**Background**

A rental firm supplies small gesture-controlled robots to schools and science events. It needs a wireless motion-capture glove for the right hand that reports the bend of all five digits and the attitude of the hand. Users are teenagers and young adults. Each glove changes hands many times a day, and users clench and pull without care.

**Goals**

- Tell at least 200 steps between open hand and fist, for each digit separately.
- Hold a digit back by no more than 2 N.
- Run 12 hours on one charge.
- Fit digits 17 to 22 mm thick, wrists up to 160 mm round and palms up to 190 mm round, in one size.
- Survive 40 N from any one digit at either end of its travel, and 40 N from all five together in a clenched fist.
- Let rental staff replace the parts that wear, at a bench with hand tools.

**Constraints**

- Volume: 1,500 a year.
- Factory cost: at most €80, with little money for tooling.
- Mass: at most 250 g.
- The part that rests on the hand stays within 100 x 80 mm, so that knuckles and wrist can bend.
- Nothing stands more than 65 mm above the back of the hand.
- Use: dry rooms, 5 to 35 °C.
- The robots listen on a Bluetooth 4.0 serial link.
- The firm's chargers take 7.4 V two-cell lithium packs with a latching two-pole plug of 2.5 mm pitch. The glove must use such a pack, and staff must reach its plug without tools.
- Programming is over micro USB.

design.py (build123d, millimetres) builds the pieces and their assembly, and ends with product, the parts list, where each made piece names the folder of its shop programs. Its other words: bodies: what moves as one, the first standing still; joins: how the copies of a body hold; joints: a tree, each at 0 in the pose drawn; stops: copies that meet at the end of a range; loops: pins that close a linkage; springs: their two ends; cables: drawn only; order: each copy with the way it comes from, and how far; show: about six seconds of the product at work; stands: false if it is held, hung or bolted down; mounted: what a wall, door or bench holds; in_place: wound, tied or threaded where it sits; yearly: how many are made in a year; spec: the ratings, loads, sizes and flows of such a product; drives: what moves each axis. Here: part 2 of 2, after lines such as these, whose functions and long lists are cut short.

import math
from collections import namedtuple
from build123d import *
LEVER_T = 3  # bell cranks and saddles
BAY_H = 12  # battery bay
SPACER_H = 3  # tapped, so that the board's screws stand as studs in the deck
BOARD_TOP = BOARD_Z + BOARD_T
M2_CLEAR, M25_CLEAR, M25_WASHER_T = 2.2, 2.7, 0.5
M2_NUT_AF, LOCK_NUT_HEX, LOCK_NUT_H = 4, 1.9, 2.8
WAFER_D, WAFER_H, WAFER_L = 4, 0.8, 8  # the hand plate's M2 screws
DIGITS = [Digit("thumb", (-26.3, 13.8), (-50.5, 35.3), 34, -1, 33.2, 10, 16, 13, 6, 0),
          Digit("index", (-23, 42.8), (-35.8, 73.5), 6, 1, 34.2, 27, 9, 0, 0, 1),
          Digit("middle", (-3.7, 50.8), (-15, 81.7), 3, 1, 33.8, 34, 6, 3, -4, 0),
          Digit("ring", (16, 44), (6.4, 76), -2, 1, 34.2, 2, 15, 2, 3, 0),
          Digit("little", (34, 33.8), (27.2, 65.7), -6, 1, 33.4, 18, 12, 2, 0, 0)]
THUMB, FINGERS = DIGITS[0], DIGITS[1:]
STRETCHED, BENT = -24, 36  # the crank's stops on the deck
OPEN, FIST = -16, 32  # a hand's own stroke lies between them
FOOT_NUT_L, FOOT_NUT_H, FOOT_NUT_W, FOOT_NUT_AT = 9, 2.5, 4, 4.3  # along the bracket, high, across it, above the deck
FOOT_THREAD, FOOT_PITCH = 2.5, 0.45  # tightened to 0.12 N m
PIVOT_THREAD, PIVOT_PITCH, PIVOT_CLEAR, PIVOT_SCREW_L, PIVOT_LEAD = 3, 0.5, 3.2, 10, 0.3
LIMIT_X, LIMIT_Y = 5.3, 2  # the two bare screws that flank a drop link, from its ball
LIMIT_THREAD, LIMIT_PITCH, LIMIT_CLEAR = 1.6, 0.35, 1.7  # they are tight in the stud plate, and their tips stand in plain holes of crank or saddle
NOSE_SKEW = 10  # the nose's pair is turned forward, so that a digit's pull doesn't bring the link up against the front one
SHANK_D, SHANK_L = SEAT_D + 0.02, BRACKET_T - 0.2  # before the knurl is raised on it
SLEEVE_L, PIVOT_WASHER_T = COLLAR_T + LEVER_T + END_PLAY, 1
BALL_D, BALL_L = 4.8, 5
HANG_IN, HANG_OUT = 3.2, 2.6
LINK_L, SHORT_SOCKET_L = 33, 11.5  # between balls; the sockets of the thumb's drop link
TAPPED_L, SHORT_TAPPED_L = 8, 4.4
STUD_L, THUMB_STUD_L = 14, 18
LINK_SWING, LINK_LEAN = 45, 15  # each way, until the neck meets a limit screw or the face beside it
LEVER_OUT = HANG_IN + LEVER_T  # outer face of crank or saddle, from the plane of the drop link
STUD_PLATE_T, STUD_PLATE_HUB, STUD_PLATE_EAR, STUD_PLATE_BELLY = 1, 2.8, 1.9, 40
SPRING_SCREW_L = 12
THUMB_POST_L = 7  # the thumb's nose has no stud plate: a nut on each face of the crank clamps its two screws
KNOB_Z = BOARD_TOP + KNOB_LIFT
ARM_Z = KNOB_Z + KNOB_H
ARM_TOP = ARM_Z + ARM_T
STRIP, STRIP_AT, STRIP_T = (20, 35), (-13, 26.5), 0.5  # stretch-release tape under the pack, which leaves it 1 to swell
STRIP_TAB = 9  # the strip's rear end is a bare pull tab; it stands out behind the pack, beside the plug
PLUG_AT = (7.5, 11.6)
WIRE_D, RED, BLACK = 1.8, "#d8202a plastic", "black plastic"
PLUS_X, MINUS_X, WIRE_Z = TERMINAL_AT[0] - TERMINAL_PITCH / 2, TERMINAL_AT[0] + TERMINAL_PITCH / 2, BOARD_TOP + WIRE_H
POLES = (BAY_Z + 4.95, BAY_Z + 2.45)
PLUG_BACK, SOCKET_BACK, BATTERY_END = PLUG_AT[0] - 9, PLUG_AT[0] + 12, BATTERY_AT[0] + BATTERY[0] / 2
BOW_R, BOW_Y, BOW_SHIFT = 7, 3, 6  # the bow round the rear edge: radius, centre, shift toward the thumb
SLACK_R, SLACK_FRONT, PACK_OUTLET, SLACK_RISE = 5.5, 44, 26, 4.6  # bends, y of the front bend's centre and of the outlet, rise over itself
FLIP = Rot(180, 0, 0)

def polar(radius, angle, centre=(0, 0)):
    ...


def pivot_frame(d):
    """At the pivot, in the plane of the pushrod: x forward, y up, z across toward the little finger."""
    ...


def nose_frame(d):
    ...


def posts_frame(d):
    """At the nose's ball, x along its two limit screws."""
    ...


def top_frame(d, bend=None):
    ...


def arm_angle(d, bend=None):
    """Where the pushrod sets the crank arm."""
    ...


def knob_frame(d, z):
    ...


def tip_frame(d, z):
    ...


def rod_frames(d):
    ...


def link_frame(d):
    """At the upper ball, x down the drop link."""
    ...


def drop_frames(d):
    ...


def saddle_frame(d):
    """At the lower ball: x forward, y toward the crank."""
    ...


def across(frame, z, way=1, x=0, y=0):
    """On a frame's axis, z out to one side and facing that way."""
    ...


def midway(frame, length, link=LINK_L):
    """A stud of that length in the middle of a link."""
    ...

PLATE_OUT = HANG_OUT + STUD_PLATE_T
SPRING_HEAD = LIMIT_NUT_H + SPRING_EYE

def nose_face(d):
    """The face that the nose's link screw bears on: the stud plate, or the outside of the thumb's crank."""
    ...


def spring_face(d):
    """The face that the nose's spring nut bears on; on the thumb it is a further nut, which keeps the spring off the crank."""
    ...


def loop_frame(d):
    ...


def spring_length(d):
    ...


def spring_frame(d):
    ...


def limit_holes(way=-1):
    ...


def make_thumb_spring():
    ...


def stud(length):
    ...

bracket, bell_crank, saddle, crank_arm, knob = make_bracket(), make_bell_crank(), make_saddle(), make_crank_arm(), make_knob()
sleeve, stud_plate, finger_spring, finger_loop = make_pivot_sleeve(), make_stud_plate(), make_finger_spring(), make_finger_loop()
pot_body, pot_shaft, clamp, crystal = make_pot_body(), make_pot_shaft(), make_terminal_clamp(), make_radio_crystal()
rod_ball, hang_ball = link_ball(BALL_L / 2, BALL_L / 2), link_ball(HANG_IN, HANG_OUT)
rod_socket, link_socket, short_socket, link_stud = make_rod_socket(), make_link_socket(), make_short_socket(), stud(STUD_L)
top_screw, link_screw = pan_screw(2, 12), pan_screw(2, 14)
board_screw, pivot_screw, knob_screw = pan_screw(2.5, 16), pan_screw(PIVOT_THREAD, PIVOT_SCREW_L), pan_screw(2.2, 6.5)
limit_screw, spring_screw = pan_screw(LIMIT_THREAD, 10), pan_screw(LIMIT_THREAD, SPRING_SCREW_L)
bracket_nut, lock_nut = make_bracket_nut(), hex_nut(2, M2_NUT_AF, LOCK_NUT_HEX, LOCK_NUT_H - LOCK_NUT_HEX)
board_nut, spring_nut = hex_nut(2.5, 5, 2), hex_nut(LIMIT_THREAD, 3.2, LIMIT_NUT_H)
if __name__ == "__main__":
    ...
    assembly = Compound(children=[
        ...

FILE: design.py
        *[knob_frame(d, ARM_TOP + M25_WASHER_T) * knob_screw for d in DIGITS],  # Knob screw
        *[knob_frame(d, KNOB_Z) * knob for d in DIGITS],  # Knob
        *[knob_frame(d, BOARD_TOP) * pot_shaft for d in DIGITS],  # Potentiometer shaft

        *[frame * short_socket for frame in drop_frames(THUMB)],  # Short socket
        *[frame * hang_ball for frame in (nose_frame(THUMB) * FLIP, saddle_frame(THUMB))],  # Short link ball
        midway(link_frame(THUMB), THUMB_STUD_L) * stud(THUMB_STUD_L),  # Thumb link stud-1
        *[drop_frames(d)[0] * link_socket for d in FINGERS],  # Link socket
        *[drop_frames(d)[1] * link_socket for d in FINGERS],  # Link socket
        *[nose_frame(d) * hang_ball for d in FINGERS],  # Link ball
        *[saddle_frame(d) * hang_ball for d in FINGERS],  # Link ball
        *[midway(link_frame(d), STUD_L) * link_stud for d in FINGERS],  # Link stud

        *[across(saddle_frame(d), HANG_IN) * saddle for d in DIGITS],  # Saddle
        *[loop_frame(d) * finger_loop for d in DIGITS],  # Finger loop
        *[across(saddle_frame(d), -PLATE_OUT) * Rot(0, 0, 180) * stud_plate for d in DIGITS],  # Stud plate
        *[across(posts_frame(d), -PLATE_OUT) * stud_plate for d in FINGERS],  # Stud plate
        *[across(saddle_frame(d), PLATE_OUT, -1) * link_screw for d in DIGITS],  # Link screw
        *[across(nose_frame(d), nose_face(d), -1) * link_screw for d in DIGITS],  # Link screw
        *[across(nose_frame(d), LEVER_OUT if d.side > 0 else HANG_OUT) * lock_nut for d in DIGITS],  # Lock nut
        *[across(saddle_frame(d), LEVER_OUT) * lock_nut for d in DIGITS],  # Lock nut
        *[across(saddle_frame(d), PLATE_OUT, -1, -LIMIT_X, LIMIT_Y) * limit_screw for d in DIGITS],  # Limit screw
        *[across(posts_frame(d), PLATE_OUT, -1, LIMIT_X, -LIMIT_Y) * limit_screw for d in FINGERS],  # Limit screw
        across(posts_frame(THUMB), THUMB_POST_L - HANG_IN, 1, LIMIT_X, -LIMIT_Y) * spring_screw,  # Thumb limit screw-1
        *[across(posts_frame(d), spring_face(d) + SPRING_HEAD, -1, -LIMIT_X, -LIMIT_Y) * spring_screw for d in DIGITS],  # Spring screw
        *[across(saddle_frame(d), PLATE_OUT + SPRING_HEAD, -1, LIMIT_X, LIMIT_Y) * spring_screw for d in DIGITS],  # Spring screw
        *[across(posts_frame(d), spring_face(d), -1, -LIMIT_X, -LIMIT_Y) * spring_nut for d in DIGITS],  # Spring nut
        *[across(saddle_frame(d), PLATE_OUT, -1, LIMIT_X, LIMIT_Y) * spring_nut for d in DIGITS],  # Spring nut
        *[across(posts_frame(THUMB), -HANG_IN, 1, *at) * spring_nut for at in limit_holes()],  # Thumb limit nut
        *[across(posts_frame(THUMB), LEVER_OUT, -1, *at) * spring_nut for at in limit_holes()],  # Thumb limit nut
        spring_frame(THUMB) * make_thumb_spring(),  # Thumb spring-1
        *[spring_frame(d) * finger_spring for d in FINGERS],  # Finger spring
    ])


# ---------------------------------------------------------------- the product
UPWARD, DOWNWARD = Vector(0, 0, 1), Vector(0, 0, -1)


def xyz(vector):
    return [round(v, 4) for v in vector]


def copies(name, count):
    return [f"{name}-{k + 1}" for k in range(count)]


def digit_copies(d):
    """The names of one digit's copies, by what they do."""
    k, thumb = DIGITS.index(d) + 1, d is THUMB
    own = {key: f"{name}-{k + first}" for key, name, first in [
        ("pot", "Potentiometer", 0), ("shaft", "Potentiometer shaft", 0), ("knob", "Knob", 0), ("arm", "Crank arm", 0), ("knob washer", "Knob washer", 0),
        ("knob screw", "Knob screw", 0), ("arm ball", "Rod ball", 5), ("arm screw", "Arm screw", 0), ("arm nut", "Lock nut", 5),
        ("top socket", "Rod socket", 0), ("rod stud", "Link stud", 0), ("arm socket", "Rod socket", 5),
        ("bracket", "Bracket", 0), ("bracket screw", "Bracket screw", 0), ("bracket washer", "Bracket washer", 0), ("bracket nut", "Bracket nut", 0),
        ("sleeve", "Pivot sleeve", 0), ("pivot washer", "Pivot washer", 0), ("pivot screw", "Pivot screw", 0),
        ("crank", "Bell crank", 0), ("top ball", "Rod ball", 0), ("top screw", "Top screw", 0), ("top nut", "Lock nut", 0),
        ("nose ball", "Link ball", -1), ("nose screw", "Link screw", 5), ("nose nut", "Lock nut", 10), ("nose plate", "Stud plate", 4),
        ("nose limit", "Limit screw", 4), ("nose hook", "Spring screw", 0), ("nose hook nut", "Spring nut", 0),
        ("nose socket", "Link socket", -1), ("link stud", "Link stud", 4), ("saddle socket", "Link socket", 3), ("spring", "Finger spring", -1),
        ("saddle", "Saddle", 0), ("loop", "Finger loop", 0), ("saddle ball", "Link ball", 3), ("saddle screw", "Link screw", 0), ("saddle nut", "Lock nut", 15),
        ("saddle plate", "Stud plate", 0), ("saddle limit", "Limit screw", 0), ("saddle hook", "Spring screw", 5), ("saddle hook nut", "Spring nut", 5)]}
    if thumb:
        own.update({"nose ball": "Short link ball-1", "saddle ball": "Short link ball-2", "nose socket": "Short socket-1", "saddle socket": "Short socket-2",
                    "link stud": "Thumb link stud-1", "spring": "Thumb spring-1", "nose plate": None, "nose limit": "Thumb limit screw-1"})
    return own


def put(names, way=None, travel=20):
    return {"put": list(names), **({"from": xyz(way), "travel": travel} if way else {})}


def ball_link(name, first, link_stud, second, frame):
    along = Plane(frame).x_dir
    return {"group": name, "steps": [put(first), put([link_stud], along), put(second, along)]}


def stud_plate_unit(d, end, away):
    """A stud plate with its two limit screws tight in it, and the ball's screw through it."""
    c = digit_copies(d)
    return {"group": f"{d.name} {end} plate", "steps": [put([c[f"{end} hook"]]), put([c[f"{end} hook nut"]], -away), put([c[f"{end} plate"]], -away),
                                                        put([c[f"{end} limit"]], away), put([c[f"{end} screw"]], away)]}


def thumb_nose_unit(out):
    """The thumb's crank with its two limit screws, each clamped between two nuts, and the ball's screw through it."""
    c, (rear_inner, front_inner, rear_outer, front_outer) = digit_copies(THUMB), THUMB_NUTS
    return [{"group": "thumb spring screw", "steps": [put([c["nose hook"]]), put([c["nose hook nut"]], -out), put([rear_outer], -out)]},
            {"group": "thumb limit screw", "steps": [put([c["nose limit"]]), put([front_inner], out)]},
            {"group": "thumb nose", "steps": [put([c["crank"]]), put(["@thumb spring screw"], out), put([rear_inner], -out),
                                              put(["@thumb limit screw"], -out), put([front_outer], out), put([c["nose screw"]], out)]}]


def digit_steps(d):
    """The bracket is screwed to the deck; the crank with its hanger comes from the front, nose up, and slides on the sleeve; the arm with its pushrod comes down on the knob."""
    c, name = digit_copies(d), d.name
    ahead, right, under = Plane(pivot_frame(d)).x_dir, Plane(pivot_frame(d)).z_dir, Plane(saddle_frame(d)).z_dir
    out = right * d.side
    nose = ([*thumb_nose_unit(out), put(["@thumb nose"], out)] if d is THUMB else
            [stud_plate_unit(d, "nose", -right), put([f"@{name} nose plate"], -right), put([c["crank"]], right)])
    hanger = [
        ball_link(f"{name} drop link", [c["nose socket"], c["nose ball"]], c["link stud"], [c["saddle socket"], c["saddle ball"]], link_frame(d)),
        put([f"@{name} drop link"]), stud_plate_unit(d, "saddle", -under), put([f"@{name} saddle plate"], -under), put([c["saddle"]], under), put([c["saddle nut"]], under),
        *nose, put([c["nose nut"]], right), put([c["spring"]], -right), {"put": [c["loop"]], "in_place": "threaded"}]
    arm = [
        ball_link(f"{name} pushrod", [c["top socket"], c["top ball"]], c["rod stud"], [c["arm socket"], c["arm ball"]], rod_frames(d)[0]),
        put([c["arm"]]), put([c["arm screw"]], UPWARD), put([f"@{name} pushrod"], DOWNWARD), put([c["arm nut"]], DOWNWARD)]
    return [{"group": f"{name} bracket", "steps": [put([c["bracket"]]), put([c["sleeve"]], out)]}, put([f"@{name} bracket"], UPWARD), put([c["bracket nut"]], out),
            {"group": f"{name} bracket screw", "steps": [put([c["bracket screw"]]), put([c["bracket washer"]], UPWARD)]}, put([f"@{name} bracket screw"], DOWNWARD, 40),
            {"group": f"{name} hanger", "steps": hanger},
            {"put": [f"@{name} hanger"], "turn": {"at": xyz(pivot_frame(d).position), "axis": xyz(right), "angle": 15}, "path": [xyz(out * (LEVER_T + 1)), xyz(ahead * 70)]},
            {"group": f"{name} pivot screw", "steps": [put([c["pivot screw"]]), put([c["pivot washer"]], -out)]}, put([f"@{name} pivot screw"], out, 90),
            {"group": f"{name} arm", "steps": arm}, put([f"@{name} arm"], UPWARD, 40), put([c["knob washer"]], UPWARD), put([c["knob screw"]], UPWARD),
            put([c["top screw"]], out, 90), {"put": [c["top nut"]], "path": [xyz(-out * 4.5), xyz(UPWARD * 30)]}]


def hand(**bends):
    """The joint values of a hand whose digits are bent so far; the drop links hang plumb."""
    move = {}
    for d in DIGITS:
        bend = bends.get(d.name, OPEN)
        move[f"{d.name} crank"] = bend - d.bend
        move[f"{d.name} link.turn"] = -bend - d.swing
    return move


def ball_range(swing, lean, slant):
    """A drop link's ball, from its pose: the limit screws end the swing, the faces beside the eye end the two turns sideways."""
    tilt, twist = polar(lean, slant)
    return {"turn": [-LINK_SWING - swing, LINK_SWING - swing], "tilt": [round(tilt - LINK_LEAN), round(tilt + LINK_LEAN)],
            "lean": [round(twist - LINK_LEAN), round(twist + LINK_LEAN)]}


def board_lead(x, pole):
    """Points and directions from the terminal, in a bow round board and deck, then in a falling turn to the plug."""
    bow = [((x - BOW_SHIFT * a / 180, *polar(BOW_R, 90 + a, (BOW_Y, WIRE_Z - BOW_R))), (-BOW_SHIFT / math.pi / BOW_R, *polar(1, 180 + a))) for a in range(0, 181, 45)]
    skew = math.degrees(math.atan(BOW_SHIFT / math.pi / BOW_R))
    radius = (PLUG_AT[1] - BOW_Y) / (1 + math.sin(math.radians(skew)))
    centre, arc = polar(radius, skew, (x - BOW_SHIFT, BOW_Y)), radius * math.radians(90 + skew)
    run, half_fall, turn = arc + PLUG_BACK - centre[0], (WIRE_Z - 2 * BOW_R - pole) / 2, []
    for share in (1 / 3, 2 / 3, 1):
        a, (height, slope) = 180 + skew - (90 + skew) * share, polar(half_fall, 180 * share * arc / run)
        turn.append(((*polar(radius, a, centre), pole + half_fall + height), (*polar(1, a - 90), -slope * math.pi / run)))
    return [*bow, *turn, ((PLUG_BACK, PLUG_AT[1], pole), (1, 0, 0))]


def pack_lead(pole):
    """From the socket forward along the pack's end, in a rising half turn back, and over itself into the pack."""
    inner, middle, high = SOCKET_BACK + SLACK_R, SOCKET_BACK + 2 * SLACK_R, pole + SLACK_RISE
    climb = SLACK_RISE / 2 / SLACK_R  # at the half turn's middle
    first = [((*polar(SLACK_R, a, (SOCKET_BACK, PLUG_AT[1] + SLACK_R)), pole), (*polar(1, a + 90), 0)) for a in (-90, -45, 0)]
    front = [((*polar(SLACK_R, a, (middle, SLACK_FRONT)), pole + SLACK_RISE * (1 + polar(1, a)[0]) / 2), (*polar(1, a - 90), polar(climb, a)[1])) for a in range(180, -1, -45)]
    last = [((*polar(SLACK_R, a, (middle, PACK_OUTLET + SLACK_R)), high), (*polar(1, a - 90), 0)) for a in (0, -45, -90)]
    return [*first, ((inner, PACK_OUTLET, pole), (0, 1, 0)), *front, *last, ((BATTERY_END, PACK_OUTLET, high), (-1, 0, 0))]


LEADS = [lead for finish, x, pole in zip((RED, BLACK), (PLUS_X, MINUS_X), POLES) for lead in ((finish, board_lead(x, pole)), (finish, pack_lead(pole)))]
ACRYLIC = {"material": "acrylic", "finish": "#161618 plastic"}
NYLON = {"material": "PA6", "finish": "#303033 plastic"}
TAPE = {"material": "fabric", "finish": "black fabric"}
ROD_LINK = "ball link M2, 4.8 ball, 16.5 long"
BALL_LINK, SHORT_BALL_LINK = (f"ball link M2, 4.8 stand-off ball, 7 eye, flat neck, {length} long" for length in (LINK_L / 2, SHORT_SOCKET_L))
POT = "PCB potentiometer 9 mm, upright, 10k linear, splined split shaft 20, no bush, greased, drag 5 to 12 mN m"
RADIO_MODULE = "Bluetooth 4.0 serial module HC-08, 3.3 V 9 mA"
PUSH_BUTTON = "tactile switch 6 x 3.5 x 2.5, surface-mount, 12 V 50 mA"
TERMINAL = "terminal block, 2 poles, pcb 5.00 mm, KF301, 300 V, 10 A"
CONNECTOR = "latching wire connector JST SM 2.5, 2 poles, 3 A"
THUMB_NUTS = copies("Thumb limit nut", 4)
FINGER_FORCE = 40  # newtons, of a digit against its crank's stop
tapped = lambda d, pitch, a, b: [{"male": False, "d": d, "pitch": pitch, "from": a, "to": b}]
socket_thread = lambda length, depth: tapped(2, 0.4, [length, 0, 0], [length - depth, 0, 0])
limit_threads = [t for at in limit_holes() for t in tapped(LIMIT_THREAD, LIMIT_PITCH, [*at, 0], [*at, STUD_PLATE_T])]
bodies, joints, stops, loops, springs, joins = {"frame": []}, [], [], [], [], []
for d in DIGITS:
    c, name, axis = digit_copies(d), d.name, xyz(-Plane(pivot_frame(d)).z_dir)
    for body, keys in [("crank", ["crank", "top ball", "top screw", "top nut", "nose ball", "nose screw", "nose nut", "nose plate", "nose limit", "nose hook", "nose hook nut"]),
                       ("pushrod", ["top socket", "rod stud", "arm socket"]),
                       ("knob", ["knob", "shaft", "arm", "knob washer", "knob screw", "arm ball", "arm screw", "arm nut"]),
                       ("link", ["nose socket", "link stud", "saddle socket"]),
                       ("saddle", ["saddle", "loop", "saddle ball", "saddle screw", "saddle nut", "saddle plate", "saddle limit", "saddle hook", "saddle hook nut"])]:
        bodies[f"{name} {body}"] = [c[key] for key in keys if c[key]]
    # Off the hand the hangers lie folded against the frame; a digit draws its own out as it goes in.
    unfolded, raised = {f"{name} link.turn": -FIST - d.swing}, {f"{name} crank": OPEN - d.bend}
    drag = [c["pot"], c["shaft"]]  # the potentiometer's grease holds the linkage against its own weight
    joints += [
        {"name": f"{name} crank", "type": "hinge", "on": "frame", "moves": f"{name} crank", "at": xyz(pivot_frame(d).position), "axis": axis,
         "range": [STRETCHED - d.bend, BENT - d.bend], "holds_by": drag, "after": unfolded},
        {"name": f"{name} pot", "type": "hinge", "on": "frame", "moves": f"{name} knob", "at": [*d.pot, KNOB_Z], "axis": [0, 0, -1],
         "range": [round(arm_angle(d) - arm_angle(d, bend), 1) for bend in (STRETCHED, BENT)], "holds_by": drag, "after": unfolded},
        {"name": f"{name} pushrod", "type": "ball", "on": f"{name} crank", "moves": f"{name} pushrod", "at": xyz(top_frame(d).position), "axis": axis,
         "slack": True},  # a rod between two balls is free to roll
        {"name": f"{name} link", "type": "ball", "on": f"{name} crank", "moves": f"{name} link", "at": xyz(nose_frame(d).position), "axis": axis, "holds_by": "hand", "after": raised,
         "range": ball_range(d.swing + NOSE_SKEW, d.lean, d.bend + d.swing)},
        {"name": f"{name} saddle", "type": "ball", "on": f"{name} link", "moves": f"{name} saddle", "at": xyz(saddle_frame(d).position),
         "axis": xyz(-Plane(saddle_frame(d)).z_dir), "holds_by": "hand", "after": unfolded,
         "range": ball_range(d.saddle_swing, d.saddle_lean, d.bend + d.swing + d.saddle_swing)}]
    stops += [{"joint": f"{name} crank", "at": bend - d.bend, "between": [c["crank"], "Deck-1"]} for bend in (STRETCHED, BENT)]
    loops += [{"between": [f"{name} pushrod", f"{name} knob"], "type": "ball", "at": xyz(tip_frame(d, ARM_Z - BALL_L / 2).position), "axis": [0, 0, 1]}]
    springs += [{"copy": c["spring"], "from": [f"{name} crank", xyz(spring_frame(d).position)],
                 "to": [f"{name} saddle", xyz((spring_frame(d) * Pos(0, 0, spring_length(d))).position)]}]
    joins += [[c["pot"], "Main board-1", "solder"], [c["knob"], c["shaft"], "press"], [c["sleeve"], c["bracket"], "press"]]
bodies["thumb crank"] += THUMB_NUTS

product = {
    "name": "Wireless hand motion-capture glove",
    "yearly": 1500,
    "pieces": {
        "Hand plate": {"folder": "hand_plate", "material": "polycarbonate", "finish": "#161618 plastic"},  # lies against the skin, so it must bend before it breaks
        "Deck": {"folder": "deck", **ACRYLIC},
        "Rib": {"folder": "rib", **ACRYLIC},
        "Bracket": {"folder": "bracket", **ACRYLIC},
        "Bracket nut": {"folder": "bracket_nut", "material": "mild steel S235", "finish": "blackened steel", "threads": tapped(FOOT_THREAD, FOOT_PITCH, [0, 0, 0], [0, 0, FOOT_NUT_H])},
        "Bell crank": {"folder": "bell_crank", **ACRYLIC},
        "Saddle": {"folder": "saddle", **ACRYLIC},
        "Crank arm": {"folder": "crank_arm", **ACRYLIC},
        "Knob": {"folder": "knob", "material": "ABS", "finish": "black plastic"},
        "Pivot sleeve": {"folder": "pivot_sleeve", "material": "brass C360", "finish": "brass", "threads": tapped(PIVOT_THREAD, PIVOT_PITCH, [0, 0, SLEEVE_L], [0, 0, -SHANK_L])},
        "Stud plate": {"folder": "stud_plate", "material": "steel DC01", "finish": "nickel", "threads": limit_threads},
        "Finger spring": {"folder": "finger_spring", "material": "stainless steel 304", "finish": "stainless steel"},
        "Thumb spring": {"folder": "thumb_spring", "material": "stainless steel 304", "finish": "stainless steel"},
        "Finger loop": {"folder": "finger_loop", **TAPE},
        "Wrist strap": {"folder": "wrist_strap", **TAPE},
        "Hook tab": {"folder": "hook_tab", **TAPE},
        "Palm strap": {"folder": "palm_strap", **TAPE},
        "Main board": {"folder": "main_board", "material": "FR4", "finish": "black"},
        "Potentiometer": {"bought": POT, "material": "zinc steel", "finish": "zinc steel", "grams": 1.3},
        "Potentiometer shaft": {"bought": POT, "material": "acetal", "finish": "black plastic", "grams": 0.6},
        "Radio module": {"bought": RADIO_MODULE, "material": "FR4", "finish": "#2f8f62 plastic", "grams": 0.7},
        "Radio chip": {"bought": RADIO_MODULE, "material": "epoxy", "finish": "#303034 plastic", "grams": 0.1},

        "Radio crystal": {"bought": RADIO_MODULE, "material": "steel", "finish": "nickel", "grams": 0.02},
        "Push button": {"bought": PUSH_BUTTON, "material": "pa66", "finish": "white plastic", "grams": 0.07},
        "Button key": {"bought": PUSH_BUTTON, "material": "pa66", "finish": "#d9d0bd plastic", "grams": 0.01},
        "Terminal block": {"bought": TERMINAL, "material": "pa66", "finish": "#1f7fd6 plastic", "grams": 0.5},
        "Terminal clamp": {"bought": TERMINAL, "material": "brass, tinned", "finish": "tin", "grams": 0.5},
        "Battery": {"bought": "lithium polymer pack 2S, 7.4 V, 800 mAh, with protection board, resettable fuse and thermistor", "material": "lithium polymer", "finish": "#1c5fd0 plastic", "grams": 34},
        "Battery tape": {"bought": f"stretch-release adhesive strip {STRIP[0]} x {STRIP[1] - STRIP_TAB} x {STRIP_T}, with {STRIP_TAB} pull tab", "material": "rubber", "finish": "white plastic", "grams": 0.4},
        "Battery socket": {"bought": CONNECTOR, "material": "pa66", "finish": "black plastic", "grams": 0.5},
        "Battery plug": {"bought": CONNECTOR, "material": "pa66", "finish": "black plastic", "grams": 0.5},
        "Buckle": {"bought": "rectangular strap loop 20 mm, acetal", "material": "acetal", "finish": "black plastic", "grams": 0.7},
        "Rod socket": {"bought": ROD_LINK, **NYLON, "grams": 0.25, "threads": socket_thread(LINK_L / 2, TAPPED_L)},
        "Rod ball": {"bought": ROD_LINK, "material": "brass", "finish": "nickel", "grams": 0.35},
        "Link socket": {"bought": BALL_LINK, **NYLON, "grams": 0.25, "threads": socket_thread(LINK_L / 2, TAPPED_L)},
        "Link ball": {"bought": BALL_LINK, "material": "brass", "finish": "nickel", "grams": 0.35},
        "Short socket": {"bought": SHORT_BALL_LINK, **NYLON, "grams": 0.2, "threads": socket_thread(SHORT_SOCKET_L, SHORT_TAPPED_L)},
        "Short link ball": {"bought": SHORT_BALL_LINK, "material": "brass", "finish": "nickel", "grams": 0.35},
        "Link stud": {"bought": f"ROD M2x{STUD_L}"},
        "Thumb link stud": {"bought": f"ROD M2x{THUMB_STUD_L}"},
        "Standoff": {"bought": "hexagon standoff M2 x 12, female-female, 4 across flats, black nylon", "material": "PA6", "finish": "black plastic", "grams": 0.15,
                     "threads": tapped(2, 0.4, [0, 0, 0], [0, 0, BAY_H / 2]) + tapped(2, 0.4, [0, 0, BAY_H], [0, 0, BAY_H / 2])},
        "Board spacer": {"bought": "hexagon standoff M2.5 x 3, tapped through, 5 across flats, brass", "material": "brass", "finish": "nickel", "grams": 0.4,
                         "threads": tapped(2.5, 0.45, [0, 0, 0], [0, 0, SPACER_H])},
        "Pivot washer": {"bought": "large washer M3, 10 x 1", "material": "steel", "finish": "nickel", "grams": 0.55},
        "Knob washer": {"bought": "ISO7089 M2.5", "finish": "nickel"},
        "Bracket washer": {"bought": "ISO7089 M2.5", "finish": "nickel"},
        "Hand plate screw": {"bought": f"wafer-head screw M2 x {WAFER_L}, head {WAFER_D} x {WAFER_H}, cross recess", "material": "steel", "finish": "nickel", "grams": 0.19,
                             "threads": [{"male": True, "d": 2, "pitch": 0.4, "from": [0, 0, 0], "to": [0, 0, -WAFER_L]}]},
        "Deck screw": {"bought": "ISO7045 M2x10", "finish": "nickel"},
        "Bracket screw": {"bought": "ISO7045 M2.5x12", "finish": "nickel"},
        "Top screw": {"bought": "ISO7045 M2x12", "finish": "nickel"},
        "Link screw": {"bought": "ISO7045 M2x14", "finish": "nickel"},
        "Arm screw": {"bought": "ISO7045 M2x14", "finish": "nickel"},
        "Board screw": {"bought": "ISO7045 M2.5x16", "finish": "nickel"},
        "Pivot screw": {"bought": f"ISO7045 M3x{PIVOT_SCREW_L}", "finish": "nickel"},
        "Limit screw": {"bought": "ISO7045 M1.6x10", "finish": "nickel"},
        "Spring screw": {"bought": f"ISO7045 M1.6x{SPRING_SCREW_L}", "finish": "nickel"},
        "Thumb limit screw": {"bought": f"ISO7045 M1.6x{SPRING_SCREW_L}", "finish": "nickel"},
        "Knob screw": {"bought": "TAPPING 2.2x6.5", "finish": "nickel"},
        "Lock nut": {"bought": f"nylon-insert lock nut M2, {M2_NUT_AF} across flats, {LOCK_NUT_H} high", "material": "steel", "finish": "zinc steel", "grams": 0.18,
                     "threads": tapped(2, 0.4, [0, 0, 0], [0, 0, LOCK_NUT_H])},
        "Board nut": {"bought": "ISO4032 M2.5", "finish": "nickel"},
        "Spring nut": {"bought": "ISO4032 M1.6", "finish": "nickel"},
        "Thumb limit nut": {"bought": "ISO4032 M1.6", "finish": "nickel"}},
    "bodies": bodies,
    "joins": joins + [*[[name, "Main board-1", "solder"] for name in ["Radio module-1", *copies("Push button", 3), *copies("Terminal clamp", 2)]],
                      ["Battery tape-1", "Hand plate-1", "glue"], ["Battery-1", "Battery tape-1", "glue"],  # the tape's own adhesive, which lets go when the tape is drawn out
                      ["Wrist strap-1", "Buckle-1", "sew"], ["Hook tab-1", "Wrist strap-1", "sew"],  # the palm strap and the finger loops are back-to-back tape, and close on themselves
                      ["Battery socket-1", "Hand plate-1", "rests"]],  # it is tucked into the bay on its leads, and pulled out to charge the pack
    "joints": joints,
    "drives": [],  # the wearer's digits move every axis
    "stops": stops,
    "loops": loops,
    "springs": springs,
    # Rails: the battery gives 7.4 V, about 60 mA through the latching plug to the terminal, the slide switch and a diode;
    # a linear regulator gives 5 V, 50 mA to the controller, the USB bridge, the lamps and the five potentiometers (inputs A0 to A3 and A6);
    # a second gives 3.3 V, 15 mA to the radio and the inertial sensor. USB feeds the 5 V rail through a diode; it doesn't charge the pack.
    # The sensor's bus is pulled up to 3.3 V, so the controller works it as plain port pins, which read 3 V as high.
    # All sensors sit on the board, so the battery's leads are the only cables, and none crosses a joint. The slide switch is the only stop.
    "cables": [{"d": WIRE_D, "finish": finish, "through": [["frame", xyz(at), xyz(way)] for at, way in lead]} for finish, lead in LEADS],
    "order": [
        put(["Hand plate-1"]), put(copies("Standoff", 4), UPWARD), put(copies("Hand plate screw", 4), DOWNWARD), put(["Rib-1"], UPWARD),
        put(["Battery tape-1"], UPWARD), put(["Battery-1"], UPWARD), put(["Battery socket-1", "Battery plug-1"], UPWARD),
        {"put": ["Palm strap-1"], "in_place": "threaded"}, put(["Buckle-1"], DOWNWARD), {"put": ["Wrist strap-1"], "in_place": "threaded"}, put(["Hook tab-1"], DOWNWARD),
        {"group": "deck", "steps": [put(["Deck-1"]), put(copies("Board screw", 2), DOWNWARD), put(copies("Board spacer", 2), UPWARD)]},
        put(["@deck"], UPWARD), put(copies("Deck screw", 4), UPWARD, 30),
        {"group": "board", "steps": [
            put(["Main board-1"]), put(["Radio module-1", "Radio chip-1", *copies("Radio crystal", 2)], UPWARD),
            *[put(unit, UPWARD) for unit in zip(copies("Push button", 3), copies("Button key", 3))],
            put(["Terminal block-1", *copies("Terminal clamp", 2)], UPWARD), *[put([digit_copies(d)["pot"], digit_copies(d)["shaft"]], UPWARD, 30) for d in DIGITS],
            put(copies("Knob", 5), UPWARD, 30)]},
        put(["@board"], UPWARD, 30), put(copies("Board nut", 2), UPWARD, 40),
        *[step for d in DIGITS for step in digit_steps(d)]],
    "show": [{"move": hand(), "seconds": 1.2}, {"light": True, "seconds": 0.3},
             {"move": hand(thumb=FIST, index=FIST, middle=FIST, ring=FIST, little=FIST), "seconds": 1.2},
             {"move": hand(thumb=FIST, ring=FIST, little=FIST), "seconds": 1},
             {"move": hand(middle=FIST, ring=FIST, little=FIST), "seconds": 1}, {"move": hand(), "seconds": 1.2}],
    "stands": False,
    "mounted": ["Hand plate-1"],  # the wearer's hand holds it, through the two straps
    "spec": {"grams": 200, "volts": 7.4, "watts": 0.45, "run_hours": 12,
             "loads": [{"joint": f"{d.name} crank", "newtons": FINGER_FORCE} for d in DIGITS]}}
